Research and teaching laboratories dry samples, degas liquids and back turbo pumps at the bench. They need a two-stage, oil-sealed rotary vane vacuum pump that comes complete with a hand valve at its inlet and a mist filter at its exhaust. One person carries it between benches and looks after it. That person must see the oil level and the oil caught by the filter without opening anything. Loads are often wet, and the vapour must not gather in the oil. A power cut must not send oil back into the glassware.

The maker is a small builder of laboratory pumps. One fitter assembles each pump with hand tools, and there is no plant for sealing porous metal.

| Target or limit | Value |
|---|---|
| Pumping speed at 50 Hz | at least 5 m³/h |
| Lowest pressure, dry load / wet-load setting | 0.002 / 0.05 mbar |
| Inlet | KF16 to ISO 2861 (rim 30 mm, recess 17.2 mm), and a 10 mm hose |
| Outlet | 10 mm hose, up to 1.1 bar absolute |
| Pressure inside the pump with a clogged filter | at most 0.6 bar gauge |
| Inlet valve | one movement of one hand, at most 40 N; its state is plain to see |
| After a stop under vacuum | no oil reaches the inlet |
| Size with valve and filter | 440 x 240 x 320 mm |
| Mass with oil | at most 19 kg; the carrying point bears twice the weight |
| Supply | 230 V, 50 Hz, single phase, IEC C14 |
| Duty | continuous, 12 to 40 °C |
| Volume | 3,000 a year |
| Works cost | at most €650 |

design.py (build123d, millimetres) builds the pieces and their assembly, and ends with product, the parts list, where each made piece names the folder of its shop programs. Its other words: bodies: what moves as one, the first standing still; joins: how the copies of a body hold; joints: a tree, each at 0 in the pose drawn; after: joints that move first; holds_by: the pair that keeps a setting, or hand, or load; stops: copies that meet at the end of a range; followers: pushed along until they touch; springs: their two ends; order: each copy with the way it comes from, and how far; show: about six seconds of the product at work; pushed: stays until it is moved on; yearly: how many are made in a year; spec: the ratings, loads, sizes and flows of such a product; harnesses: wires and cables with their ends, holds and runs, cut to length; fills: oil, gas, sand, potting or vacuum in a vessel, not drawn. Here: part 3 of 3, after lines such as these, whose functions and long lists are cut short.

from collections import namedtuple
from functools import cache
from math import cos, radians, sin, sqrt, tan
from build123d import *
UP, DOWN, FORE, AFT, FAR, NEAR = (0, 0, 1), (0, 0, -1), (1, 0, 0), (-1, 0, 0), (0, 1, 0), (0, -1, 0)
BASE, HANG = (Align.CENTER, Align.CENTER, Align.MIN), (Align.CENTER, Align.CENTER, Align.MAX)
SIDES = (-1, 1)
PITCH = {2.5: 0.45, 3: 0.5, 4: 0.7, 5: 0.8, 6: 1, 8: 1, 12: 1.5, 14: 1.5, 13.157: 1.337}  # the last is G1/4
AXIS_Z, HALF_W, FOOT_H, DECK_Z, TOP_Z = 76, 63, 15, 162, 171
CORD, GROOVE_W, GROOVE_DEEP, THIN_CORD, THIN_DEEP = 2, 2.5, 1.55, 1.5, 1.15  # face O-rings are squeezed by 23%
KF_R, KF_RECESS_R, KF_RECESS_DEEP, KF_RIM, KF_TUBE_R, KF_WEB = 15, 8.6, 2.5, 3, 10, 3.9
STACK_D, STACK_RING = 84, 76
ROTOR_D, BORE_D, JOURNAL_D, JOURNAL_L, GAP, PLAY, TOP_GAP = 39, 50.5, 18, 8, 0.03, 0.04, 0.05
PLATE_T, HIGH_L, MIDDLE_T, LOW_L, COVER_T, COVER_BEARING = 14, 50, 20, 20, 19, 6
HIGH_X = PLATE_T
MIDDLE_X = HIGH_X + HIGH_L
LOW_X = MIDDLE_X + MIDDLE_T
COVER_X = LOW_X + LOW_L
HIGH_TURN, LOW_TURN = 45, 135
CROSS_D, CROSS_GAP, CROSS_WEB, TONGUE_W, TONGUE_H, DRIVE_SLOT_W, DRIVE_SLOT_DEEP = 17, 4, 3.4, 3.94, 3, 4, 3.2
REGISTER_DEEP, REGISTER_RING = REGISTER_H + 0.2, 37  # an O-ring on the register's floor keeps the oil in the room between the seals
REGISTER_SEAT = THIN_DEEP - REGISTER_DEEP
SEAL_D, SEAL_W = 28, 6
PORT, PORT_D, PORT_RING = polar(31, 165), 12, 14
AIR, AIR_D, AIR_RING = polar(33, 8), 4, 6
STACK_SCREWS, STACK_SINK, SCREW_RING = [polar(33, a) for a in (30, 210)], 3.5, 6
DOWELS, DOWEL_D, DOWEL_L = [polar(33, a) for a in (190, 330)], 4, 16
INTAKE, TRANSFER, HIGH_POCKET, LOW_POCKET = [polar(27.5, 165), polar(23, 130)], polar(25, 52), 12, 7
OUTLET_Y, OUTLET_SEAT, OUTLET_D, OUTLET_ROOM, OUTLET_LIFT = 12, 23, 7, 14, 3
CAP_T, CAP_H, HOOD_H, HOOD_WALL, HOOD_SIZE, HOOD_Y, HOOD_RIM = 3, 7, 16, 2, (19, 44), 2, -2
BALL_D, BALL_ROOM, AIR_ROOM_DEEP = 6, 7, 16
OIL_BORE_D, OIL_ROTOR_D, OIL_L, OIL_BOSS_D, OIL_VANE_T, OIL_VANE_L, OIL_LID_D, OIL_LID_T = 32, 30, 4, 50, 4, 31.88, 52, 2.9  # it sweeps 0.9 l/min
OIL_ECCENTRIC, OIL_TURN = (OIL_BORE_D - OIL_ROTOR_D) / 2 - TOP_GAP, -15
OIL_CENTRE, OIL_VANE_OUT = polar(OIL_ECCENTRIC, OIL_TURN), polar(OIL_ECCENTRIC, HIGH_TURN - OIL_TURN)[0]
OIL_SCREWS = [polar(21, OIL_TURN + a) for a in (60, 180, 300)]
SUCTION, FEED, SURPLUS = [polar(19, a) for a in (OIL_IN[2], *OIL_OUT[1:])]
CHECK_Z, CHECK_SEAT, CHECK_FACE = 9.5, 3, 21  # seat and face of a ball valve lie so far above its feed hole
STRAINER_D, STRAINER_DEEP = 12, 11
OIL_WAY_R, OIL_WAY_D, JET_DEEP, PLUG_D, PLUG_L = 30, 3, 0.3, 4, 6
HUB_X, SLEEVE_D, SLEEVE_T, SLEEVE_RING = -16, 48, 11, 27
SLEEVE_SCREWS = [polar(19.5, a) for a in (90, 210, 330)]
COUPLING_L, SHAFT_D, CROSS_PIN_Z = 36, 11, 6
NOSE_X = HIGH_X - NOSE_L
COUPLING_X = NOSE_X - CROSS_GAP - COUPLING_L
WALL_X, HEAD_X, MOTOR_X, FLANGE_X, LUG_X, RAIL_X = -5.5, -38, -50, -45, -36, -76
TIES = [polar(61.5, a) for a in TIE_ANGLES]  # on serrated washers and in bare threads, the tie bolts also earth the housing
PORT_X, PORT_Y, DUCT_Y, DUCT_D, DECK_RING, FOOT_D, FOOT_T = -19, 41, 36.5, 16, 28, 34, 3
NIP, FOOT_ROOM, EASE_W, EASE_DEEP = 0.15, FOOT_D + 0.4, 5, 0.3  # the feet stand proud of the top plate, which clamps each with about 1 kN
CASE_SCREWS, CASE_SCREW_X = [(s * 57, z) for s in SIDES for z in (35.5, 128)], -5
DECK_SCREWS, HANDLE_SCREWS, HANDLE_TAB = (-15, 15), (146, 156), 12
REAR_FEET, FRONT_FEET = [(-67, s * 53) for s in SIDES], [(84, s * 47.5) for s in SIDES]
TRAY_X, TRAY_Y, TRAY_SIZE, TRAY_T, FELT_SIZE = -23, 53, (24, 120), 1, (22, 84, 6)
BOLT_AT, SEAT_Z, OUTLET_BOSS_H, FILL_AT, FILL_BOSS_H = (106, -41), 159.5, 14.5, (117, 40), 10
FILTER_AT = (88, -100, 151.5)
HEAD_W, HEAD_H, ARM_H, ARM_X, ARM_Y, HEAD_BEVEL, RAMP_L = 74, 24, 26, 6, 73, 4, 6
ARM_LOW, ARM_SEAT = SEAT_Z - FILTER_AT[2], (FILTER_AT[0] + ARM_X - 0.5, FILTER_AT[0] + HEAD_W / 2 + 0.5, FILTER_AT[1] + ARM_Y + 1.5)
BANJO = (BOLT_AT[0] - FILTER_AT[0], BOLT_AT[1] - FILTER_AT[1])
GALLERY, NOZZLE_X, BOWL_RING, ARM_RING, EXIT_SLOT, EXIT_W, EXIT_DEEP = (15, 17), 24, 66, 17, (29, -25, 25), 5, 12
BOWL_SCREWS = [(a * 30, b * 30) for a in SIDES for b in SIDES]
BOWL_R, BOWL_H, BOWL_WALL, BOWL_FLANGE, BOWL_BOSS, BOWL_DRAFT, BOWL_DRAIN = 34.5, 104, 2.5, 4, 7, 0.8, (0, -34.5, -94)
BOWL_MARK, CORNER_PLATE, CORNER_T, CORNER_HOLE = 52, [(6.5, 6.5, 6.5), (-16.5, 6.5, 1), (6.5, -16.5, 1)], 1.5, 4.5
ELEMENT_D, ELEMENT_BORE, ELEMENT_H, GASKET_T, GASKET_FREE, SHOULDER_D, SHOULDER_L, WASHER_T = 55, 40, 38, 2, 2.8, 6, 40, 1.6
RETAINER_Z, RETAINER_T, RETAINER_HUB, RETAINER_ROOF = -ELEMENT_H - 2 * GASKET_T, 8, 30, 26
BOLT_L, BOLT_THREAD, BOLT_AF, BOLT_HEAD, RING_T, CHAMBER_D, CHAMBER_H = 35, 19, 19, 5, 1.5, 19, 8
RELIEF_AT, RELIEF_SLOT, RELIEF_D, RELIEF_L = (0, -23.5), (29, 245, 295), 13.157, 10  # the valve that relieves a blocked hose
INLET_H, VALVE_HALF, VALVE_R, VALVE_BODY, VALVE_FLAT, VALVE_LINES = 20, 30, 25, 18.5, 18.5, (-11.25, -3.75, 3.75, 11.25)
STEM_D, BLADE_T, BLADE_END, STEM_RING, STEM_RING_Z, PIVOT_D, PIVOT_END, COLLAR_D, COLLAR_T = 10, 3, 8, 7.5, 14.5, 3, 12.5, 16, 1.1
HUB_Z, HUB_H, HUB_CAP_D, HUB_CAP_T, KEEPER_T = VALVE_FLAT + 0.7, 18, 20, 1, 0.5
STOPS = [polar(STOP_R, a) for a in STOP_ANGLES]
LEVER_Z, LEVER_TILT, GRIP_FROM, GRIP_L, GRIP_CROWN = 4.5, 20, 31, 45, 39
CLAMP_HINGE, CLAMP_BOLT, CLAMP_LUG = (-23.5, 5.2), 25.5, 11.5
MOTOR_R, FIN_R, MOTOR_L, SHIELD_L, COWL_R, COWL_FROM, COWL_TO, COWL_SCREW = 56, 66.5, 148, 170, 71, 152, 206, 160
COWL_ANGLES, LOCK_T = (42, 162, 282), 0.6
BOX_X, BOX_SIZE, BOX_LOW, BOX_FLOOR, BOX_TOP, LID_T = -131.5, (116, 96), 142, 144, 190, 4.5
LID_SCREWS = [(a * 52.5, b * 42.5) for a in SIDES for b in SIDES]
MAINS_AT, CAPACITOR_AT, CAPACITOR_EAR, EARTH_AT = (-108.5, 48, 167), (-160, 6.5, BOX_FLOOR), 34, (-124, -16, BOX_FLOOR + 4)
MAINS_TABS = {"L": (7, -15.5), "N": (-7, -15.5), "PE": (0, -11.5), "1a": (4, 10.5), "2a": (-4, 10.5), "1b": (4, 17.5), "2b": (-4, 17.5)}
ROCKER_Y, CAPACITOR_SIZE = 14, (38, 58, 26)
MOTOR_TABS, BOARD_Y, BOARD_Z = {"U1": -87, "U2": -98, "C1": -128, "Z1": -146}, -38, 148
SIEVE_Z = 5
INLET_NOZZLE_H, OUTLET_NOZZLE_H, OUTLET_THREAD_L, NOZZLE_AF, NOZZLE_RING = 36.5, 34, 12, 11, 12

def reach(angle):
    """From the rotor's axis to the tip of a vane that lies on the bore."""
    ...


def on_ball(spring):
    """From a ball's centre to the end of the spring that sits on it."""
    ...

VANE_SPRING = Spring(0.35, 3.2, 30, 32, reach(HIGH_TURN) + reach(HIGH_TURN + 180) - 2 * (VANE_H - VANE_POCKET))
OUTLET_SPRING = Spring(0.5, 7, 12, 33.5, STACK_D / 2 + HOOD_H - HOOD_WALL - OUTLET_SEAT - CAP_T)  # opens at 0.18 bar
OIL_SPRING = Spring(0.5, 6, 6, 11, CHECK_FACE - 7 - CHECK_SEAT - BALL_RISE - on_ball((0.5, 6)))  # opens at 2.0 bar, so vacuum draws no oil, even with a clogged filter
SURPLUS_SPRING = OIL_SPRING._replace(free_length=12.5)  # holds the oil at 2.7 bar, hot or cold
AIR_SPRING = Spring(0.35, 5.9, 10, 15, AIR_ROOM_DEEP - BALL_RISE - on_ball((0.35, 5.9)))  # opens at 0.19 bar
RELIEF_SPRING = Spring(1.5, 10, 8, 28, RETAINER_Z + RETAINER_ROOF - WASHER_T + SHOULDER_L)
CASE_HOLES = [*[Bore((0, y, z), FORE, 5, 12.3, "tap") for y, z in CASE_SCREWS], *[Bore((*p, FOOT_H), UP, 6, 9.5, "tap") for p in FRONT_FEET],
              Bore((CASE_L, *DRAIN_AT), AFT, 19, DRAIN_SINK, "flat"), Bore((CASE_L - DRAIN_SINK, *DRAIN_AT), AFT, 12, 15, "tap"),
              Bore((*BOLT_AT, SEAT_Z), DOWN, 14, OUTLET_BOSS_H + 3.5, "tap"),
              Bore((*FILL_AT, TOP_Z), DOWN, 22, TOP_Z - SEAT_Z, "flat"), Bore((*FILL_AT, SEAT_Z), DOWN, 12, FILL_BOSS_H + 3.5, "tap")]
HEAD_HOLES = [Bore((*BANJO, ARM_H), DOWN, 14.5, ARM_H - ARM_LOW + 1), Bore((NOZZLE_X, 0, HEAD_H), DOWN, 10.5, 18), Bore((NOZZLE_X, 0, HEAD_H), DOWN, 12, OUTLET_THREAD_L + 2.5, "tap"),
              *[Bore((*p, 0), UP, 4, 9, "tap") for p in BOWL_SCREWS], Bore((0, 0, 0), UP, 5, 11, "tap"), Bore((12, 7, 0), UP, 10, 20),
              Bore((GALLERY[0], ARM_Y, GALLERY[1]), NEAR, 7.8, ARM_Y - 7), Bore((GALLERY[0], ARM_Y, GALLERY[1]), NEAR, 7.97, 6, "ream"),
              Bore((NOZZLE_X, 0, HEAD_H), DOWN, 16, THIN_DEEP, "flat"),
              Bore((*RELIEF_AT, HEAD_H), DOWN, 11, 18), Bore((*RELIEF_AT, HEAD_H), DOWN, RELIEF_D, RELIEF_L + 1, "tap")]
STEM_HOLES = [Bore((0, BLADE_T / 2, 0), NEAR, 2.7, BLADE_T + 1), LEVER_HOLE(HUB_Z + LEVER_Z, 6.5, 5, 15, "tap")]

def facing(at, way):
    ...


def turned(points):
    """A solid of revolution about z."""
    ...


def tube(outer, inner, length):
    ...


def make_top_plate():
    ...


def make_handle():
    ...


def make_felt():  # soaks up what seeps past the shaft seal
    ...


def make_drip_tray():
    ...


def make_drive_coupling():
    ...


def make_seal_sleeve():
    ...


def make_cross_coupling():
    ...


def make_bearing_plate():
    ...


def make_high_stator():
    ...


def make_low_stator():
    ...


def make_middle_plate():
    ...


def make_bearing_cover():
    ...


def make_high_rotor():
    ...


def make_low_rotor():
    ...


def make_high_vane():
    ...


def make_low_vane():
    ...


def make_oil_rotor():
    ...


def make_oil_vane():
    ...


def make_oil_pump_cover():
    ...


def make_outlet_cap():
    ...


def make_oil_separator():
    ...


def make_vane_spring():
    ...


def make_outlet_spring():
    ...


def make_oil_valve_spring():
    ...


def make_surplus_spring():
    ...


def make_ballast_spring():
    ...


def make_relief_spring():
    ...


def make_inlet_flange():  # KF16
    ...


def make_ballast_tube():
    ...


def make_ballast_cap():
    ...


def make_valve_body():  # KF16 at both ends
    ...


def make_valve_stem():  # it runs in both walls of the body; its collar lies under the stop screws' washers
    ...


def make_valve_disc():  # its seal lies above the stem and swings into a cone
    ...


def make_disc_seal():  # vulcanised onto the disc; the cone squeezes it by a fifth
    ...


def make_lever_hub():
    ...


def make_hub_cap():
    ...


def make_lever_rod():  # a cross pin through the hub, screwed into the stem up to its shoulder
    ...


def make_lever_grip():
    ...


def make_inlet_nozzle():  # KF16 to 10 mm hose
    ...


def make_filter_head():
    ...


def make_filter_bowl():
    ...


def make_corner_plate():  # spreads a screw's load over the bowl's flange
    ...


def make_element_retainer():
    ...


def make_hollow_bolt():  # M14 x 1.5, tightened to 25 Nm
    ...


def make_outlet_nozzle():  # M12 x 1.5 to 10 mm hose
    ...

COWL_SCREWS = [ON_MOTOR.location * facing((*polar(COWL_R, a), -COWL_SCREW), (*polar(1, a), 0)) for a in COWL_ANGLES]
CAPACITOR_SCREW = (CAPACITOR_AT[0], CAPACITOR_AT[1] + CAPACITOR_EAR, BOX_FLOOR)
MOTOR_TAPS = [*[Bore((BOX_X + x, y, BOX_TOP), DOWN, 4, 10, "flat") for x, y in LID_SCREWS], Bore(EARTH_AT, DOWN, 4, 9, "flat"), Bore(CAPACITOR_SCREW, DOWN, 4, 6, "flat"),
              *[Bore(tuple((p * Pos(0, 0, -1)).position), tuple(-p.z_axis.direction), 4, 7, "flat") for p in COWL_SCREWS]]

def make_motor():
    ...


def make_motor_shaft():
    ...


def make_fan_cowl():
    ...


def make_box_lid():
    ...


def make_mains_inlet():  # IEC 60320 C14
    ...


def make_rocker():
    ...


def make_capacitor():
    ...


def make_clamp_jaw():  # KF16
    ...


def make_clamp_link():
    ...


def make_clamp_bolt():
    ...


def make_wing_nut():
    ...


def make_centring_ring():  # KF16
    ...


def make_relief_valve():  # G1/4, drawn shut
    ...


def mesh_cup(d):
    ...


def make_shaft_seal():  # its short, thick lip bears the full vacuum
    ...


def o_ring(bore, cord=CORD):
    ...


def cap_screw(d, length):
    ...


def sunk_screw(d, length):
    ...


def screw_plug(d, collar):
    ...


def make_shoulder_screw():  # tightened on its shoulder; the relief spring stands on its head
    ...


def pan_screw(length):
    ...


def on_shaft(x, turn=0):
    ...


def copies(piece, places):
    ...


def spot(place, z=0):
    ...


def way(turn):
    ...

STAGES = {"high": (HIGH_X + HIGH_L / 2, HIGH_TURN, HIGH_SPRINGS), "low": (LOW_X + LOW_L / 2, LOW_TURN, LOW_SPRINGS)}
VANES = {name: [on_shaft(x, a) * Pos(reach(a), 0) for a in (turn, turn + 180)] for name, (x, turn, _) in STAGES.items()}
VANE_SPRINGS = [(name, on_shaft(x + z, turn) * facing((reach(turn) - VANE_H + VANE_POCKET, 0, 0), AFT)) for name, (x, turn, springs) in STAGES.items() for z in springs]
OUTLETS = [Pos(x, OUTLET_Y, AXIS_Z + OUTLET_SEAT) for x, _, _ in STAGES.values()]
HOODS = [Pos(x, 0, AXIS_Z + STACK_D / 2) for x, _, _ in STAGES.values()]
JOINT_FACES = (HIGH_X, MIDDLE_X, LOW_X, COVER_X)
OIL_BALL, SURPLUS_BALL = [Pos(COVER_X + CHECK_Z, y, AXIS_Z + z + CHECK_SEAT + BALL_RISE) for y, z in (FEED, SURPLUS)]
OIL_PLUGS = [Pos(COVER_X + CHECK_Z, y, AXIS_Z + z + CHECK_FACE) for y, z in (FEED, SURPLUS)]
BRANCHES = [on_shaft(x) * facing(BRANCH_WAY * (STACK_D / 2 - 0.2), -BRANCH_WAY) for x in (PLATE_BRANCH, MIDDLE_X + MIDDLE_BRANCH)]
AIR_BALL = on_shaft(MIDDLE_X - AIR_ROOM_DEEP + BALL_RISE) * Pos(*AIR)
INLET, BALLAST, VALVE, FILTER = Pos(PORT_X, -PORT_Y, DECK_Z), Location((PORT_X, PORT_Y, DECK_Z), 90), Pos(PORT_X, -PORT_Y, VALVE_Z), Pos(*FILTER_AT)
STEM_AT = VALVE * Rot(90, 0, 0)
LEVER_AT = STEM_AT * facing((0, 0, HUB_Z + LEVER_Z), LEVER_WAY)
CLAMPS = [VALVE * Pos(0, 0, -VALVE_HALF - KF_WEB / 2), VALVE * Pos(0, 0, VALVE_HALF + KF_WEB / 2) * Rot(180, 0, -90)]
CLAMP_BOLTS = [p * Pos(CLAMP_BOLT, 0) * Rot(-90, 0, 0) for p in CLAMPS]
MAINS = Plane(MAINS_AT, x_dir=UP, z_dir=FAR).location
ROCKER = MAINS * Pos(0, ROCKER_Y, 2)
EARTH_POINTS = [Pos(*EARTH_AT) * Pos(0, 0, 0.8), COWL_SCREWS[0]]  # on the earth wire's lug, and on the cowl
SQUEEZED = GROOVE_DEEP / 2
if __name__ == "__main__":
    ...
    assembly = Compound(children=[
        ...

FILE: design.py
        *copies(turned([(0, -1.5), (8.5, -1.5), (8.5, 0), (10, 0), (10, -FOOT_H, 1.5), (0, -FOOT_H)]), [Pos(*p, FOOT_H) for p in REAR_FEET + FRONT_FEET]),  # Foot
        *copies(turned([(0, -1.5), (8.5, -1.5), (8.5, 0), (3, 0), (3, 8), (0, 8)]), [Pos(*p, FOOT_H) for p in REAR_FEET + FRONT_FEET]),  # Foot stud
        Pos(TRAY_X, 0, FOOT_H - TRAY_T) * make_drip_tray(),  # Drip tray-1
        Pos(TRAY_X, 0, FOOT_H) * make_felt(),  # Felt-1
        *copies(cap_screw(5, 8), [facing((TRAY_X, s * TRAY_Y, FOOT_H - TRAY_T), DOWN) for s in SIDES]),  # Tray screw
        Pos(PORT_X, 0, DECK_Z + NIP) * make_top_plate(),  # Top plate-1
        *copies(sunk_screw(5, 20), [Pos(PORT_X, y, TOP_Z + NIP) for y in DECK_SCREWS]),  # Top plate screw
        Pos(HEAD_X, 0, DECK_Z) * make_handle(),  # Handle-1
        *copies(cap_screw(5, 25), [facing((HEAD_X - HANDLE_TAB, 0, z), AFT) for z in HANDLE_SCREWS]),  # Handle screw
        Location() * make_motor(),  # Motor-1
        on_shaft(MOTOR_X, LOW_TURN) * make_motor_shaft(),  # Motor shaft-1
        *copies(tube(10, 5.3, LOCK_T), [on_shaft(MOTOR_X - SHIELD_L - LOCK_T) * Pos(*p) for p in TIES]),  # Tie lock washer
        *copies(cap_screw(5, 180), [on_shaft(MOTOR_X - SHIELD_L - LOCK_T) * facing((*p, 0), DOWN) for p in TIES]),  # Tie bolt
        on_shaft(MOTOR_X) * make_fan_cowl(),  # Fan cowl-1
        *copies(pan_screw(6), [*COWL_SCREWS[1:], Pos(*CAPACITOR_SCREW) * Pos(0, 0, 2)]),  # Short screw
        *copies(tube(8, 4.3, LOCK_T), EARTH_POINTS),  # Earth lock washer
        *copies(pan_screw(8), [p * Pos(0, 0, LOCK_T) for p in EARTH_POINTS]),  # Earth screw
        Pos(BOX_X, 0, BOX_TOP) * make_box_lid(),  # Terminal lid-1
        *copies(pan_screw(10), [Pos(BOX_X + x, y, BOX_TOP + LID_T - 3) for x, y in LID_SCREWS]),  # Lid screw
        MAINS * make_mains_inlet(),  # Mains inlet-1
        ROCKER * Rot(0, -9, 0) * make_rocker(),  # Rocker-1
        Pos(*CAPACITOR_AT) * make_capacitor(),  # Capacitor-1
        on_shaft(COUPLING_X, LOW_TURN) * make_drive_coupling(),  # Drive coupling-1
        on_shaft(COUPLING_X + CROSS_PIN_Z, LOW_TURN) * facing((0, -8, 0), FAR) * tube(4, 2.4, 16),  # Cross pin-1
        on_shaft(HUB_X - SLEEVE_T) * make_seal_sleeve(),  # Seal sleeve-1
        on_shaft(HUB_X - SQUEEZED) * o_ring(SLEEVE_RING),  # Sleeve O-ring-1
        *copies(cap_screw(4, 20), [on_shaft(HUB_X - SLEEVE_T) * facing((*p, 0), DOWN) for p in SLEEVE_SCREWS]),  # Sleeve screw
        *copies(make_shaft_seal(), [on_shaft(HUB_X - SLEEVE_T + 0.5), on_shaft(SEAL_W + 0.3) * Rot(180, 0, 0), on_shaft(COVER_X + COVER_BEARING)]),  # Shaft seal
        *copies(make_cross_coupling(), [on_shaft(NOSE_X - CROSS_GAP / 2, HIGH_TURN), on_shaft(MIDDLE_X + MIDDLE_T / 2, LOW_TURN)]),  # Cross coupling
        on_shaft(0) * make_bearing_plate(),  # Bearing plate-1
        on_shaft(REGISTER_SEAT - THIN_DEEP / 2) * o_ring(REGISTER_RING, THIN_CORD),  # Register O-ring-1
        on_shaft(SQUEEZED) * Pos(*PORT) * o_ring(PORT_RING),  # Port O-ring-1
        on_shaft(SQUEEZED) * Pos(*AIR) * o_ring(AIR_RING),  # Ballast O-ring-1
        *copies(o_ring(SCREW_RING), [on_shaft(SQUEEZED) * Pos(*p) for p in STACK_SCREWS]),  # Plate O-ring
        on_shaft(PLATE_T - THIN_DEEP / 2) * Pos(*AIR) * o_ring(AIR_D, THIN_CORD),  # Passage O-ring-1
        on_shaft(HIGH_X) * make_high_stator(),  # High stator-1
        on_shaft(HIGH_X, HIGH_TURN) * make_high_rotor(),  # High rotor-1
        *copies(make_high_vane(), VANES["high"]),  # High vane
        on_shaft(MIDDLE_X) * make_middle_plate(),  # Middle plate-1
        on_shaft(LOW_X) * make_low_stator(),  # Low stator-1
        on_shaft(LOW_X, LOW_TURN) * make_low_rotor(),  # Low rotor-1
        *copies(make_low_vane(), VANES["low"]),  # Low vane
        *copies(make_vane_spring(), [place for _, place in VANE_SPRINGS]),  # Vane spring
        on_shaft(COVER_X) * make_bearing_cover(),  # Bearing cover-1
        *copies(o_ring(STACK_RING), [on_shaft(x + SQUEEZED) for x in JOINT_FACES]),  # Stack O-ring
        *copies(Cylinder(DOWEL_D / 2, DOWEL_L, align=BASE), [on_shaft(x - DOWEL_L / 2) * Pos(*p) for x in JOINT_FACES for p in DOWELS]),  # Dowel
        *copies(Cylinder(PLUG_D / 2, PLUG_L, align=BASE), BRANCHES),  # Branch plug
        *copies(tube(11, 6.2, 1), [on_shaft(COVER_X + COVER_T - STACK_SINK) * Pos(*p) for p in STACK_SCREWS]),  # Stack screw ring
        *copies(cap_screw(6, 130), [on_shaft(COVER_X + COVER_T - STACK_SINK + 1) * Pos(*p) for p in STACK_SCREWS]),  # Stack screw
        on_shaft(COVER_X + COVER_T, HIGH_TURN) * make_oil_rotor(),  # Oil rotor-1
        on_shaft(COVER_X + COVER_T + GAP, HIGH_TURN) * Pos(OIL_VANE_OUT, 0) * make_oil_vane(),  # Oil vane-1
        on_shaft(COVER_X + COVER_T + OIL_L) * make_oil_pump_cover(),  # Oil pump cover-1
        *copies(sunk_screw(3, 8), [on_shaft(COVER_X + COVER_T + OIL_L + OIL_LID_T) * Pos(*p) for p in OIL_SCREWS]),  # Oil pump screw
        facing((COVER_X + CHECK_Z, SUCTION[0], AXIS_Z - STACK_D / 2 + STRAINER_DEEP), DOWN) * mesh_cup(STRAINER_D),  # Oil strainer-1
        *copies(Sphere(BALL_D / 2), [SURPLUS_BALL, AIR_BALL]),  # Valve ball
        OIL_BALL * Sphere(BALL_D / 2),  # Retention ball-1
        OIL_BALL * Pos(0, 0, on_ball(OIL_SPRING)) * make_oil_valve_spring(),  # Oil valve spring-1
        SURPLUS_BALL * Pos(0, 0, on_ball(SURPLUS_SPRING)) * make_surplus_spring(),  # Surplus spring-1
        *copies(tube(11.5, 8.2, 1), OIL_PLUGS),  # Oil valve ring
        *copies(screw_plug(8, 12), [p * Pos(0, 0, 1) for p in OIL_PLUGS]),  # Oil valve plug
        AIR_BALL * Pos(0, 0, on_ball(AIR_SPRING)) * make_ballast_spring(),  # Ballast spring-1
        *copies(make_outlet_cap(), OUTLETS),  # Outlet cap
        *copies(make_outlet_spring(), [p * Pos(0, 0, CAP_T) for p in OUTLETS]),  # Outlet spring
        *copies(make_oil_separator(), HOODS),  # Oil separator
        *copies(pan_screw(25), [p * Pos(0, 0, HOOD_H) for p in HOODS]),  # Separator screw
        *copies(o_ring(DECK_RING), [p * Pos(0, 0, -SQUEEZED) for p in (INLET, BALLAST)]),  # Deck O-ring
        INLET * make_inlet_flange(),  # Inlet flange-1
        INLET * Pos(0, 0, SIEVE_Z) * mesh_cup(16),  # Sieve-1
        BALLAST * make_ballast_tube(),  # Ballast tube-1
        BALLAST * make_ballast_cap(),  # Ballast cap-1
        *copies(make_centring_ring(), CLAMPS),  # Centring ring
        *copies(o_ring(18, 5), CLAMPS),  # Centring seal
        *copies(make_clamp_jaw(), [p * Rot(turn, 0, 0) for p in CLAMPS for turn in (0, 180)]),  # Clamp jaw
        *copies(make_clamp_link(), CLAMPS),  # Clamp link
        *copies(make_clamp_bolt(), CLAMP_BOLTS),  # Clamp bolt
        *copies(make_wing_nut(), [p * Location((0, 0, CLAMP_LUG), turn) for p, turn in zip(CLAMP_BOLTS, (0, -30))]),  # Wing nut
        VALVE * make_valve_body(),  # Valve body-1
        VALVE * make_valve_disc(),  # Valve disc-1
        VALVE * make_disc_seal(),  # Disc seal-1
        VALVE * facing((0, 0, -BLADE_T / 2), DOWN) * cap_screw(2.5, 6),  # Disc screw-1
        STEM_AT * make_valve_stem(),  # Valve stem-1
        STEM_AT * Pos(0, 0, STEM_RING_Z) * o_ring(STEM_RING, THIN_CORD),  # Stem O-ring-1
        *copies(tube(7, 3.2, KEEPER_T), [STEM_AT * Pos(*p, VALVE_FLAT) for p in STOPS]),  # Keeper washer
        *copies(cap_screw(3, 6), [STEM_AT * Pos(*p, VALVE_FLAT + KEEPER_T) for p in STOPS]),  # Stop screw
        STEM_AT * Pos(0, 0, HUB_Z) * make_lever_hub(),  # Lever hub-1
        STEM_AT * Pos(0, 0, HUB_Z + HUB_H - HUB_CAP_T) * make_hub_cap(),  # Hub cap-1
        LEVER_AT * make_lever_rod(),  # Lever rod-1
        LEVER_AT * Pos(0, 0, GRIP_FROM) * make_lever_grip(),  # Lever grip-1
        VALVE * Pos(0, 0, VALVE_HALF + KF_WEB) * make_inlet_nozzle(),  # Inlet nozzle-1
        FILTER * make_filter_head(),  # Filter head-1
        FILTER * facing((GALLERY[0], ARM_Y, GALLERY[1]), NEAR) * Cylinder(4, 6, align=BASE),  # Gallery plug-1
        FILTER * Pos(*BANJO, ARM_LOW + SQUEEZED) * o_ring(ARM_RING),  # Arm O-ring-1
        *copies(tube(18, 14.2, RING_T), [FILTER * Pos(*BANJO, ARM_H), FILTER * Pos(*RELIEF_AT, HEAD_H)]),  # Bolt ring
        FILTER * Pos(*RELIEF_AT, HEAD_H + RING_T) * make_relief_valve(),  # Relief valve-1
        FILTER * Pos(*BANJO, ARM_H + RING_T) * make_hollow_bolt(),  # Hollow bolt-1
        FILTER * Pos(NOZZLE_X, 0, HEAD_H - THIN_DEEP / 2) * o_ring(NOZZLE_RING, THIN_CORD),  # Nozzle O-ring-1
        FILTER * Pos(NOZZLE_X, 0, HEAD_H) * make_outlet_nozzle(),  # Outlet nozzle-1
        FILTER * Pos(0, 0, RETAINER_Z + GASKET_T) * tube(ELEMENT_D, ELEMENT_BORE, ELEMENT_H),  # Filter element-1
        *copies(tube(ELEMENT_D, ELEMENT_BORE, GASKET_FREE), [FILTER * Pos(0, 0, z) for z in (-GASKET_T, RETAINER_Z + GASKET_T - GASKET_FREE)]),  # Element end
        FILTER * Pos(0, 0, RETAINER_Z) * make_element_retainer(),  # Element retainer-1
        FILTER * Pos(0, 0, RETAINER_Z + RETAINER_ROOF + 1) * o_ring(SHOULDER_D, THIN_CORD),  # Retainer O-ring-1
        FILTER * Pos(0, 0, RETAINER_Z + RETAINER_ROOF - WASHER_T) * tube(12, 6.4, WASHER_T),  # Retainer washer-1
        FILTER * Pos(0, 0, -SHOULDER_L) * make_relief_spring(),  # Relief spring-1
        FILTER * facing((0, 0, -SHOULDER_L), DOWN) * make_shoulder_screw(),  # Shoulder screw-1
        FILTER * Pos(0, 0, SQUEEZED) * o_ring(BOWL_RING),  # Bowl O-ring-1
        FILTER * make_filter_bowl(),  # Filter bowl-1
        *copies(make_corner_plate(), [FILTER * Rot(0, 0, 90 * k) * Pos(*BOWL_SCREWS[-1], -BOWL_BOSS - CORNER_T) for k in range(4)]),  # Corner plate
        *copies(cap_screw(4, 16), [FILTER * facing((*p, -BOWL_BOSS - CORNER_T), DOWN) for p in BOWL_SCREWS]),  # Bowl screw
    ])


def each(name, *numbers):
    return [f"{name}-{n}" for n in numbers]


def put(names, direction, travel):
    return {"put": [names] if isinstance(names, str) else names, "from": list(direction), "travel": travel}


def group(name, first, *steps):
    return {"group": name, "steps": [{"put": [first] if isinstance(first, str) else first}, *steps]}


def clamp_steps(n):
    x, y = CLAMPS[n - 1].x_axis.direction, CLAMPS[n - 1].y_axis.direction
    return [{"put": [f"Clamp jaw-{2 * n - 1}"], "path": [list(y * 16), list(x * 190)]},
            put(f"Clamp jaw-{2 * n}", -y, 20), put(f"Clamp link-{n}", -x, 12), put(f"Clamp bolt-{n}", x, 12), put(f"Wing nut-{n}", y, 15)]


def thread(male, d, start, end):
    return {"male": male, "d": d, "pitch": PITCH[d], "from": [0, 0, start], "to": [0, 0, end]}


def threads(holes, kind="tap"):
    return [{"male": False, "d": h.d, "pitch": PITCH[h.d], "from": list(h.at), "to": list(Vector(h.at) + Vector(h.way) * h.depth)} for h in holes if h.kind == kind]


def unit(name, material, finish, grams, **more):
    return {"bought": name, "material": material, "finish": finish, "grams": grams, **more}


def spring_ends(copy, place, spring, first, second):
    return {"copy": copy, "from": [first, spot(place)], "to": [second, spot(place, spring.fitted_length)]}


GREY, BLUE, BLACK = "#a9bcc0 paint", "#3f7fc8 paint", "black plastic"
MADE = {
    ("aluminium A380", GREY): ["Housing", "Oil case"],
    ("aluminium A380", BLUE): ["Top plate", "Handle"],
    ("aluminium 6061-T6", "#5595d2 paint"): ["Filter head"],
    ("aluminium 6061-T6", "aluminium"): ["Seal sleeve", "Ballast tube", "Element retainer"],
    ("aluminium 5052-H32", "aluminium"): ["Hub cap", "Drip tray"],
    ("cast iron", "cast iron"): ["Bearing plate", "High stator", "Middle plate", "Low stator", "Bearing cover"],  # iron and steel stay bare, as they run in oil
    ("alloy steel 42CrMo4", "steel"): ["High rotor", "Low rotor", "Oil rotor", "Cross coupling"],
    ("steel C45", "steel"): ["Drive coupling", "Oil pump cover"],
    ("stainless steel 304", "stainless"): ["Inlet flange", "Valve body", "Valve disc", "Lever rod", "Hollow bolt", "Corner plate"],
    ("phosphor bronze", "bronze"): ["Valve stem"],
    ("spring steel", "steel"): ["Vane spring", "Outlet spring", "Oil valve spring", "Surplus spring", "Ballast spring", "Relief spring"],
    ("phenolic laminate", "#6b4a2b plastic"): ["High vane", "Low vane", "Oil vane"],
    ("PA6-GF30", BLACK): ["Oil separator"],
    ("PP", BLACK): ["Inlet nozzle", "Outlet nozzle"],
    ("bakelite", BLACK): ["Lever hub", "Lever grip"],
    ("PMP", "clear"): ["Filter bowl"],
    ("rubber FKM", "black rubber"): ["Outlet cap", "Disc seal"],
    ("rubber NBR", "black rubber"): ["Ballast cap"],
    ("borosilicate glass 3.3", "clear"): ["Sight glass"],
    ("felt", "felt"): ["Felt"],
}

THREADS = {
    "Oil case": threads(CASE_HOLES), "Filter head": threads(HEAD_HOLES), "Valve stem": threads(STEM_HOLES), "Hollow bolt": [thread(True, 14, -BOLT_L, BOLT_THREAD - BOLT_L)],
    "Outlet nozzle": [thread(True, 12, -OUTLET_THREAD_L, 0)], "Lever rod": [thread(True, 5, -3, 5.3), thread(True, 8, 48, GRIP_FROM)], "Lever grip": [thread(False, 8, 0, 19)],
}
MOTOR = "single-phase induction motor 230 V 300 W, 1450 rpm, with thermal cut-out"  # connected to run anticlockwise, seen on the coupling
SWITCH, CLAMP = "IEC appliance inlet with switch and fuse, C14, 10 A, snap-in, 2 mm", "KF16 clamping ring, hinged, with wing nut"
RING, FOOT = "KF16 centring ring, stainless, with FKM O-ring 18 x 5", "rubber foot with stud 20 x 15, M6 x 8, 17 kg"
ELEMENT = "oil mist filter element 55 x 40 x 42, porous, with closed-cell NBR foam ends"
O_RINGS = {"Sleeve": SLEEVE_RING, "Port": PORT_RING, "Ballast": AIR_RING, "Plate": SCREW_RING, "Stack": STACK_RING, "Deck": DECK_RING, "Arm": ARM_RING, "Bowl": BOWL_RING}
THIN_RINGS = {"Register": REGISTER_RING, "Passage": AIR_D, "Nozzle": NOZZLE_RING, "Stem": STEM_RING, "Retainer": SHOULDER_D}
STANDARD = {
    "Case screw": "ISO4762 M5x16", "Top plate screw": "ISO10642 M5x20", "Handle screw": "ISO4762 M5x25", "Sleeve screw": "ISO4762 M4x20",
    "Stack screw": "ISO4762 M6x130", "Oil pump screw": "ISO10642 M3x8", "Separator screw": "ISO7045 M4x25", "Earth screw": "ISO7045 M4x8",
    "Dowel": "ISO2338 4x16", "Branch plug": "ISO2338 4x6", "Gallery plug": "ISO2338 8x6", "Valve ball": "BALL 6", "Retainer washer": "ISO7089 M6",
}
STAINLESS = {"Disc screw": "ISO4762 M2.5x6", "Stop screw": "ISO4762 M3x6", "Keeper washer": "ISO7089 M3", "Bowl screw": "ISO4762 M4x16", "Tray screw": "ISO4762 M5x8"}
PLUG = unit("screw plug DIN908 M12x1.5, steel, hexagon socket 6", "mild steel S235", "zinc steel", 13.4, threads=[thread(True, 12, 0, -12)])
VANE_JOINTS = [(f"{name} vane {n}", f"{name.title()} vane-{n}", f"{name.title()} stator-1", x, turn + 180 * (n - 1)) for name, (x, turn, _) in STAGES.items() for n in (1, 2)]
WIRES = [("L", "L", "1a", "brown", 45), ("N", "N", "2a", "blue", 45), ("L1", "1b", "U1", "brown", 60), ("N1", "2b", "U2", "blue", 60),
         ("PE", "PE", "earth", "green-yellow", 45), ("L1", "Ca", "C1", "black", 40), ("AUX", "Cb", "Z1", "black", 40)]  # net, from, to, colour, free length
WIRE_ENDS = {
    **{pin: {"on": "Mains inlet-1", "by": "spade 4.8", "at": spot(MAINS * Pos(*p), -25), "out": NEAR} for pin, p in MAINS_TABS.items()},
    **{pin: {"on": "Motor-1", "by": "spade 4.8", "at": [x, BOARD_Y, BOARD_Z + 1], "out": UP} for pin, x in MOTOR_TABS.items()},
    **{pin: {"on": "Capacitor-1", "by": "lead", "at": spot(Pos(*CAPACITOR_AT) * Pos(x, -CAPACITOR_SIZE[1] / 2, 22)), "out": NEAR} for pin, x in (("Ca", 10), ("Cb", -8))},
    "earth": {"on": "Motor-1", "by": "ring M4", "at": EARTH_AT, "out": FORE, "row": UP},
}
LOCKED = [(each("Sleeve screw", 1, 2, 3) + each("Handle screw", 1, 2), "Housing-1"), (each("Oil pump screw", 1, 2, 3), "Bearing cover-1"), (["Separator screw-1"], "High stator-1"),
          (["Separator screw-2"], "Low stator-1"), (["Disc screw-1"], "Valve disc-1"), (["Valve stem-1", "Lever grip-1"], "Lever rod-1")]
LEVER_OUT = tuple(LEVER_AT.z_axis.direction)

product = {
    "name": "Two-stage rotary vane vacuum pump with inlet valve and oil mist filter",
    "yearly": 3000,
    "pieces": {
        **{name: {"folder": name.lower().replace(" ", "_"), "material": material, "finish": finish, **({"threads": THREADS[name]} if name in THREADS else {})}
           for (material, finish), names in MADE.items() for name in names},
        **{name: {"bought": size} for name, size in STANDARD.items()},
        **{f"{name} O-ring": {"bought": f"ORING {bore}x{CORD}", "material": "rubber FKM"} for name, bore in O_RINGS.items()},
        **{f"{name} O-ring": {"bought": f"ORING {bore}x{THIN_CORD}", "material": "rubber FKM"} for name, bore in THIN_RINGS.items()},
        "Case O-ring": unit("O-ring 145 x 2, FKM", "rubber FKM", "black rubber", 2.7),
        **{name: {"bought": size, "material": "stainless steel 304", "finish": "stainless"} for name, size in STAINLESS.items()},
        "Tie bolt": unit("socket head tie bolt M5 x 180, supplied with the drive", "zinc steel", "zinc steel", 29, threads=[thread(True, 5, -160, -180)]),
        "Tie lock washer": unit("serrated lock washer DIN 6798 A 5.3", "spring steel", "zinc steel", 0.3),
        "Earth lock washer": unit("serrated lock washer DIN 6798 A 4.3", "spring steel", "zinc steel", 0.2),
        "Short screw": {"bought": "ISO7045 M4x6", "finish": GREY},
        "Lid screw": {"bought": "ISO7045 M4x10", "finish": GREY},
        "Motor": unit(MOTOR, "aluminium", GREY, 6500, threads=threads(MOTOR_TAPS, "flat")),
        "Motor shaft": unit(MOTOR, "steel C45", "blackened steel", 550),
        "Fan cowl": unit("pressed steel cowl 142, supplied with the drive", "steel DC01", GREY, 240),
        "Terminal lid": unit("cast box lid 116 x 96, supplied with the drive", "aluminium", GREY, 120),
        "Mains inlet": unit(SWITCH, "pa6", BLACK, 27),  # its drawer holds a 5 x 20 fuse, T 4 A, between the live pin and tab L
        "Rocker": unit(SWITCH, "pc", BLACK, 1.5),
        "Capacitor": unit("box film capacitor 10 uF 450 V with ear and leads", "PP", BLACK, 70),
        "Cross pin": unit("coiled spring pin ISO 8750 4 x 16", "spring steel", "steel", 0.9),
        "Shaft seal": unit("rotary shaft seal 18 x 28 x 6, pressure type BABSL, FKM", "rubber FKM", "black rubber", 6),
        "Drain plug": PLUG, "Filler plug": PLUG,
        "Retention ball": unit("ground rubber valve ball 6, FKM 80 Shore A", "rubber FKM", "black rubber", 0.2),
        "Oil strainer": unit("wire mesh sieve cup 12 x 8, mesh 0.2", "stainless steel 304", "stainless", 0.7),
        "Oil valve plug": unit("screw plug DIN908 M8x1, steel, hexagon socket 4", "mild steel S235", "zinc steel", 5, threads=[thread(True, 8, 0, -8)]),
        "Drain ring": unit("flat sealing ring DIN 7603 12 x 16 x 1.5, aluminium", "aluminium", "aluminium", 0.4),
        "Drain gasket": unit("flat rubber gasket 12 x 16 x 1.8, white NBR", "rubber NBR", "#e4eae6 plastic", 0.2),  # seals hand-tight, which the bowl's thread bears
        "Bolt ring": unit("flat sealing ring DIN 7603 14 x 18 x 1.5, aluminium", "aluminium", "aluminium", 0.4),
        "Relief valve": unit("pressure relief valve G1/4, stainless, FKM seat, set at 0.2 bar, passes 100 l/min of air at 0.3 bar", "stainless steel 304", "stainless", 35,
                             threads=[thread(True, RELIEF_D, 0, -RELIEF_L)]),
        "Oil valve ring": unit("flat sealing ring DIN 7603 8 x 11.5 x 1, copper, for M8", "copper", "copper", 0.5),
        "Stack screw ring": unit("flat sealing ring 6 x 11 x 1, copper", "copper", "copper", 0.6),
        "Shoulder screw": unit("shoulder screw 6 x 40, M5, ISO 7379, stainless", "stainless steel 304", "stainless", 13, threads=[thread(True, 5, -SHOULDER_L, -SHOULDER_L - 9.5)]),
        "Foot": unit(FOOT, "rubber", "black rubber", 4.5),
        "Foot stud": unit(FOOT, "zinc steel", "zinc steel", 4.5, threads=[thread(True, 6, 0, 8)]),
        "Sieve": unit("wire mesh sieve cup 16 x 8", "stainless steel 304", "stainless", 1),
        "Centring ring": unit(RING, "stainless steel 304", "stainless", 2.5),
        "Centring seal": unit(RING, "rubber FKM", "black rubber", 2.6),
        "Clamp jaw": unit(CLAMP, "aluminium", "aluminium", 18),
        "Clamp link": unit(CLAMP, "zinc steel", "zinc steel", 2),
        "Clamp bolt": unit(CLAMP, "zinc steel", "zinc steel", 6, threads=[thread(True, 5, 0, 24)]),
        "Wing nut": unit(CLAMP, "zinc steel", "zinc steel", 7, threads=[thread(False, 5, 0, 9.5)]),
        "Filter element": unit(ELEMENT, "ceramic", "#c8692a plastic", 35),
        "Element end": unit(ELEMENT, "foam", "black rubber", 0.6),
    },
    "bodies": {
        "frame": ["Housing-1"],  # with the two clamps, whose hinges and wing nuts stand still once they are tight
        # The cross couplings also slide a few hundredths in their slots
        "shaft": ["Motor shaft-1", "Drive coupling-1", "Cross pin-1", *each("Cross coupling", 1, 2), "High rotor-1", "Low rotor-1", "Oil rotor-1"],
        **{joint: [copy] for joint, copy, *_ in VANE_JOINTS},
        "oil vane": ["Oil vane-1"], "high outlet": ["Outlet cap-1"], "low outlet": ["Outlet cap-2"],
        "oil valve": ["Retention ball-1"], "surplus valve": ["Valve ball-1"], "ballast check": ["Valve ball-2"],
        "relief": ["Element retainer-1", "Retainer O-ring-1", "Retainer washer-1", "Filter element-1", *each("Element end", 1, 2)],  # the element only lies on its retainer
        "ballast": ["Ballast cap-1"], "switch": ["Rocker-1"],
        "valve": ["Valve stem-1", "Stem O-ring-1", "Valve disc-1", "Disc seal-1", "Disc screw-1", "Lever hub-1", "Hub cap-1", "Lever rod-1", "Lever grip-1"],
    },
    "joins": [
        ["Sight glass-1", "Oil case-1", "glue"], ["Felt-1", "Drip tray-1", "glue"], ["Hub cap-1", "Lever hub-1", "glue"], ["Mains inlet-1", "Motor-1", "snap"],
        ["Cross pin-1", "Drive coupling-1", "press"], ["Cross pin-1", "Motor shaft-1", "press"], ["Shaft seal-1", "Seal sleeve-1", "press"], ["Shaft seal-2", "Bearing plate-1", "press"],
        ["Shaft seal-3", "Bearing cover-1", "press"], ["Sieve-1", "Inlet flange-1", "press"], ["Oil strainer-1", "Bearing cover-1", "press"], ["Gallery plug-1", "Filter head-1", "press"],
        ["Branch plug-1", "Bearing plate-1", "press"], ["Branch plug-2", "Middle plate-1", "press"], ["Disc seal-1", "Valve disc-1", "overmould"],
        # The dowels, m6 in H7, are only a light drive fit; the stack shuts them in
        *[[f"Dowel-{2 * k + n}", f"{plate}-1", "press"] for k, plate in enumerate(("Bearing plate", "Middle plate", "Middle plate", "Bearing cover")) for n in (1, 2)],
        *[[screw, nut, "glue"] for screws, nut in LOCKED for screw in screws],  # thread locker, which a hand tool undoes
    ],
    "joints": [
        {"name": "shaft", "type": "hinge", "on": "frame", "moves": "shaft", "at": [0, 0, AXIS_Z], "axis": FORE},
        *[{"name": joint, "type": "slide", "on": "shaft", "moves": joint, "at": [x, 0, AXIS_Z], "axis": way(a), "range": [reach(90) - reach(a), reach(270) - reach(a)]}
          for joint, _, _, x, a in VANE_JOINTS],
        {"name": "oil vane", "type": "slide", "on": "shaft", "moves": "oil vane", "at": [COVER_X + COVER_T + OIL_L / 2, 0, AXIS_Z], "axis": way(HIGH_TURN),
         "range": [s * (OIL_ECCENTRIC + 0.1) - OIL_VANE_OUT for s in SIDES]},
        *[{"name": f"{name} outlet", "type": "slide", "on": "frame", "moves": f"{name} outlet", "at": spot(place), "axis": UP, "range": [0, OUTLET_LIFT], "holds_by": "load"}
          for name, place in zip(STAGES, OUTLETS)],
        # The next four have no far stop but their springs; the ranges are the lifts that the flow gives
        {"name": "oil valve", "type": "slide", "on": "frame", "moves": "oil valve", "at": spot(OIL_BALL), "axis": UP, "range": [0, 1.5], "holds_by": "load"},
        {"name": "surplus valve", "type": "slide", "on": "frame", "moves": "surplus valve", "at": spot(SURPLUS_BALL), "axis": UP, "range": [0, 1], "holds_by": "load"},
        {"name": "ballast check", "type": "slide", "on": "frame", "moves": "ballast check", "at": spot(AIR_BALL), "axis": FORE, "range": [0, 2], "holds_by": "load"},
        {"name": "relief", "type": "slide", "on": "frame", "moves": "relief", "at": FILTER_AT, "axis": DOWN, "range": [0, 3], "holds_by": "load"},
        {"name": "ballast", "type": "hinge", "on": "frame", "moves": "ballast", "at": spot(BALLAST), "axis": UP, "holds_by": ["Ballast cap-1", "Ballast tube-1"]},
        {"name": "valve", "type": "hinge", "on": "frame", "moves": "valve", "at": spot(VALVE), "axis": NEAR, "range": [0, 90], "holds_by": ["Stem O-ring-1", "Valve body-1"]},
        {"name": "switch", "type": "hinge", "on": "frame", "moves": "switch", "at": spot(ROCKER), "axis": FORE, "range": [0, 18], "holds_by": ["Rocker-1", "Mains inlet-1"]},
    ],
    "stops": [
        *[{"joint": "valve", "at": at, "between": ["Lever hub-1", "Stop screw-1"]} for at in (0, 90)],
        *[{"joint": f"{name} outlet", "at": 0, "between": [f"Outlet cap-{n}", f"{name.title()} stator-1"]} for n, name in enumerate(STAGES, 1)],
        *[{"joint": f"{name} outlet", "at": OUTLET_LIFT, "between": [f"Outlet cap-{n}", f"Oil separator-{n}"]} for n, name in enumerate(STAGES, 1)],
        {"joint": "relief", "at": 0, "between": ["Element end-1", "Filter head-1"]},
        {"joint": "oil valve", "at": 0, "between": ["Retention ball-1", "Bearing cover-1"]},
        {"joint": "surplus valve", "at": 0, "between": ["Valve ball-1", "Bearing cover-1"]},
        {"joint": "ballast check", "at": 0, "between": ["Valve ball-2", "High stator-1"]},
    ],
    "followers": [*[{"joint": joint, "between": [copy, ring], "toward": 1} for joint, copy, ring, *_ in VANE_JOINTS],
                  {"joint": "oil vane", "between": ["Oil vane-1", "Bearing cover-1"], "pushed": True}],
    "springs": [
        *[spring_ends(f"Vane spring-{n}", place, VANE_SPRING, f"{name} vane 1", f"{name} vane 2") for n, (name, place) in enumerate(VANE_SPRINGS, 1)],
        *[spring_ends(f"Outlet spring-{n}", place * Pos(0, 0, CAP_T), OUTLET_SPRING, f"{name} outlet", "frame") for n, (name, place) in enumerate(zip(STAGES, OUTLETS), 1)],
        spring_ends("Oil valve spring-1", OIL_BALL * Pos(0, 0, on_ball(OIL_SPRING)), OIL_SPRING, "oil valve", "frame"),
        spring_ends("Surplus spring-1", SURPLUS_BALL * Pos(0, 0, on_ball(SURPLUS_SPRING)), SURPLUS_SPRING, "surplus valve", "frame"),
        spring_ends("Ballast spring-1", AIR_BALL * Pos(0, 0, on_ball(AIR_SPRING)), AIR_SPRING, "ballast check", "frame"),
        spring_ends("Relief spring-1", FILTER * Pos(0, 0, -SHOULDER_L), RELIEF_SPRING, "frame", "relief"),
    ],
    "harnesses": [{"name": f"Lead {a} to {b}", "after": "Capacitor-1", "ends": {a: WIRE_ENDS[a], b: WIRE_ENDS[b]}, "runs": [[a, length, b]],
                   "wires": [[net, f"{a}.1", f"{b}.1", f"0.75 mm2 {colour}", 2]]} for net, a, b, colour, length in WIRES],
    "order": [  # screws, plugs, feet and the lever are turned in, and O-rings on shafts and the ballast cap are stretched on
        {"put": ["Housing-1"]},
        group("sleeve", "Seal sleeve-1", put("Shaft seal-1", AFT, 15), put("Sleeve O-ring-1", FORE, 10)), put("@sleeve", AFT, 70), put(each("Sleeve screw", 1, 2, 3), AFT, 70),
        put(each("Deck O-ring", 1, 2), UP, 10), put(["Inlet flange-1", "Ballast tube-1"], UP, 10), put("Top plate-1", UP, 35), put(each("Top plate screw", 1, 2), UP, 30),
        put("Handle-1", UP, 60), put(each("Handle screw", 1, 2), AFT, 30),
        group("motor", ["Motor-1", "Motor shaft-1"], put("Drive coupling-1", FORE, 30), put("Cross pin-1", way(HIGH_TURN), 25),
              put(["Mains inlet-1", "Rocker-1"], FAR, 40), put("Capacitor-1", UP, 50), put(["Short screw-3", "Earth lock washer-1"], UP, 60), put("Earth screw-1", UP, 60)),
        put("@motor", AFT, 80), put(each("Tie lock washer", 1, 2, 3), AFT, 50), put(each("Tie bolt", 1, 2, 3), AFT, 220),
        put("Fan cowl-1", AFT, 60), put("Earth lock washer-2", way(COWL_ANGLES[0]), 15),
        *[put(screw, way(a), 15) for screw, a in zip(["Earth screw-2", *each("Short screw", 1, 2)], COWL_ANGLES)],
        put("Terminal lid-1", UP, 20), put(each("Lid screw", 1, 2, 3, 4), UP, 20),
        put("Cross coupling-1", FORE, 20),  # the pump now stands on its cowl; each rotor is turned until it drops over its tongue
        group("bearing plate", "Bearing plate-1", put(["Shaft seal-2", "Register O-ring-1", "Port O-ring-1", "Ballast O-ring-1", *each("Plate O-ring", 1, 2)], AFT, 15),
              put(["Passage O-ring-1", *each("Dowel", 1, 2)], FORE, 20), put("Branch plug-1", -BRANCHES[0].z_axis.direction, 15)), put("@bearing plate", FORE, 20),
        group("high rotor", "High rotor-1", put("High vane-2", way(HIGH_TURN + 180), 30), put(each("Vane spring", 1, 2), way(HIGH_TURN), 50), put("High vane-1", way(HIGH_TURN), 30)),
        put("@high rotor", FORE, 30), put("Stack O-ring-1", FORE, 70), put("High stator-1", FORE, 70),
        put(["Valve ball-2", "Cross coupling-2"], FORE, 30), put("Ballast spring-1", FORE, 30),
        group("middle plate", "Middle plate-1", put(["Stack O-ring-2", *each("Dowel", 3, 4)], AFT, 20), put(each("Dowel", 5, 6), FORE, 20),
              put("Branch plug-2", -BRANCHES[1].z_axis.direction, 15)), put("@middle plate", FORE, 30),
        group("low rotor", "Low rotor-1", put("Low vane-2", way(LOW_TURN + 180), 30), put("Vane spring-3", way(LOW_TURN), 50), put("Low vane-1", way(LOW_TURN), 30)),
        put("@low rotor", FORE, 30), put("Stack O-ring-3", FORE, 40), put("Low stator-1", FORE, 40),
        group("cover", "Bearing cover-1", put(["Stack O-ring-4", *each("Dowel", 7, 8)], AFT, 20), put("Shaft seal-3", FORE, 25), put("Oil strainer-1", DOWN, 15),
              put(["Retention ball-1", "Valve ball-1"], UP, 35), put(["Oil valve spring-1", "Surplus spring-1"], UP, 35),
              put(each("Oil valve ring", 1, 2), UP, 15), put(each("Oil valve plug", 1, 2), UP, 20)),
        put("@cover", FORE, 30), put(each("Stack screw ring", 1, 2), FORE, 15), put(each("Stack screw", 1, 2), FORE, 140),
        put("Oil rotor-1", FORE, 20), put("Oil vane-1", FORE, 15), put("Oil pump cover-1", FORE, 10), put(each("Oil pump screw", 1, 2, 3), FORE, 15),
        put(each("Outlet cap", 1, 2), UP, 20), put(each("Outlet spring", 1, 2), UP, 20), put(each("Oil separator", 1, 2), UP, 25), put(each("Separator screw", 1, 2), UP, 30),
        put("Case O-ring-1", FORE, 140), put("Oil case-1", FORE, 140),
        *[{"put": [f"Case screw-{n}"], "path": [[-20, 0, 0], [0, y, 0]]} for n, (y, _) in enumerate(CASE_SCREWS, 1)],
        put(["Sight glass-1", "Drain ring-1"], FORE, 10), put("Drain plug-1", FORE, 20), put("Drain ring-2", UP, 15), put("Filler plug-1", UP, 25),
        *[put([f"Foot-{n}", f"Foot stud-{n}"], DOWN, 15) for n in (1, 2, 3, 4)],
        group("tray", "Drip tray-1", put("Felt-1", UP, 10)), put("@tray", DOWN, 25), put(each("Tray screw", 1, 2), DOWN, 25),
        put(["Sieve-1", "Ballast cap-1"], UP, 30),
        group("filter", "Filter head-1", put("Gallery plug-1", FAR, 15), put("Nozzle O-ring-1", UP, 10), put("Outlet nozzle-1", UP, 15), put("Bolt ring-2", UP, 15), put("Relief valve-1", UP, 20), put(["Arm O-ring-1", "Bowl O-ring-1"], DOWN, 15),
              put(["Filter element-1", *each("Element end", 1, 2)], DOWN, 10), put("Element retainer-1", DOWN, 40), put("Retainer O-ring-1", DOWN, 45), put("Retainer washer-1", DOWN, 45),
              put("Relief spring-1", DOWN, 45), put("Shoulder screw-1", DOWN, 65), put("Filter bowl-1", DOWN, 60), put(each("Corner plate", 1, 2, 3, 4), DOWN, 120),
              put(each("Bowl screw", 1, 2, 3, 4), DOWN, 120), put("Drain gasket-1", NEAR, 10), put("Drain plug-2", NEAR, 20)),
        put("@filter", UP, 140), put("Bolt ring-1", UP, 10), put("Hollow bolt-1", UP, 40),
        group("valve", "Valve body-1", group("disc", "Valve disc-1", put("Disc seal-1", UP, 10)), put("@disc", DOWN, 45),
              group("stem", "Valve stem-1", put("Stem O-ring-1", FAR, 35)), put("@stem", NEAR, 40), put(each("Keeper washer", 1, 2), NEAR, 20), put(each("Stop screw", 1, 2), NEAR, 25),
              put("Disc screw-1", DOWN, 45), put("Lever hub-1", NEAR, 25), put("Lever rod-1", LEVER_OUT, 35), put("Lever grip-1", LEVER_OUT, 25), put("Hub cap-1", NEAR, 10)),
        put(["Centring ring-1", "Centring seal-1"], UP, 10), put("@valve", UP, 40), *clamp_steps(1),
        put(["Centring ring-2", "Centring seal-2"], UP, 10), put("Inlet nozzle-1", UP, 10), *clamp_steps(2),
    ],
    "show": [
        {"move": {"switch": 18}, "seconds": 0.3},
        {"move": {"shaft": 360, "ballast": 180}, "seconds": 1.5, "steady": True},
        {"move": {"shaft": 720, "valve": 90, "high outlet": 2, "low outlet": 2}, "seconds": 1.5, "steady": True},
        {"move": {"shaft": 1080, "ballast": 0}, "seconds": 1.5, "steady": True},
        {"move": {"shaft": 1440, "valve": 0, "high outlet": 0, "low outlet": 0}, "seconds": 1.5, "steady": True},
    ],
    "fills": [{"in": "Oil case-1", "of": "mineral oil", "litres": 0.37}],  # it stands at the upper mark, above the sill of the first stage's outlet valve
    "spec": {
        "volts": 230, "watts": 300, "rpm": 1450, "ip": 40, "mbar": 0.002, "range_c": [12, 40], "size": [393, 210, 286], "grams": 16500,  # watts at the shaft; grams with oil
        "flows": [  # the stages lie between the first and the second, the porous element between the second and the third
            {"of": "air", "bar": -1, "in": spot(VALVE, VALVE_HALF + KF_WEB + INLET_NOZZLE_H - 2), "out": spot(on_shaft(HIGH_X + HIGH_POCKET / 2) * Pos(*INTAKE[0])),
             "open": {"valve": 90}, "shut": {"valve": 0}, "bore": 6},
            {"of": "air", "bar": 0.45, "in": [*BOLT_AT, SEAT_Z - 9], "out": spot(FILTER * Pos(14, 0), -ELEMENT_H / 4), "bore": 7},
            {"of": "air", "bar": 0.1, "in": spot(FILTER, 20 - BOWL_H), "out": spot(FILTER * Pos(NOZZLE_X, 0), HEAD_H + OUTLET_NOZZLE_H - 2), "bore": 6},
        ],
        "loads": [{"on": "Handle-1", "newtons": 330, "way": UP, "at": [10, 0, DECK_Z + 42]},  # twice the pump's weight
                  {"joint": "shaft", "newton_metres": 2}, {"in": "Oil case-1", "bar": 0.77}, {"in": "Filter bowl-1", "bar": 0.3}],  # with a blocked hose, and for the case a clogged element too
        "mates": [["Inlet flange-1", "KF16 flange", spot(INLET, INLET_H), UP], ["Valve body-1", "KF16 flange", spot(VALVE, VALVE_HALF), UP],
                  ["Valve body-1", "KF16 flange", spot(VALVE, -VALVE_HALF), DOWN], ["Inlet nozzle-1", "KF16 flange", spot(VALVE, VALVE_HALF + KF_WEB), DOWN]],
        "vacuum": [*[f"{name}-1" for name in ("Inlet nozzle", "Valve body", "Valve disc", "Disc seal", "Disc screw", "Valve stem", "Inlet flange", "Sieve", "Housing", "Bearing plate", "High stator",
                                              "High rotor", "Middle plate", "Low stator", "Low rotor", "Bearing cover")],
                   *each("Centring ring", 1, 2), *each("High vane", 1, 2), *each("Low vane", 1, 2), "Cross coupling-2"],  # with their seals and springs
    },
}
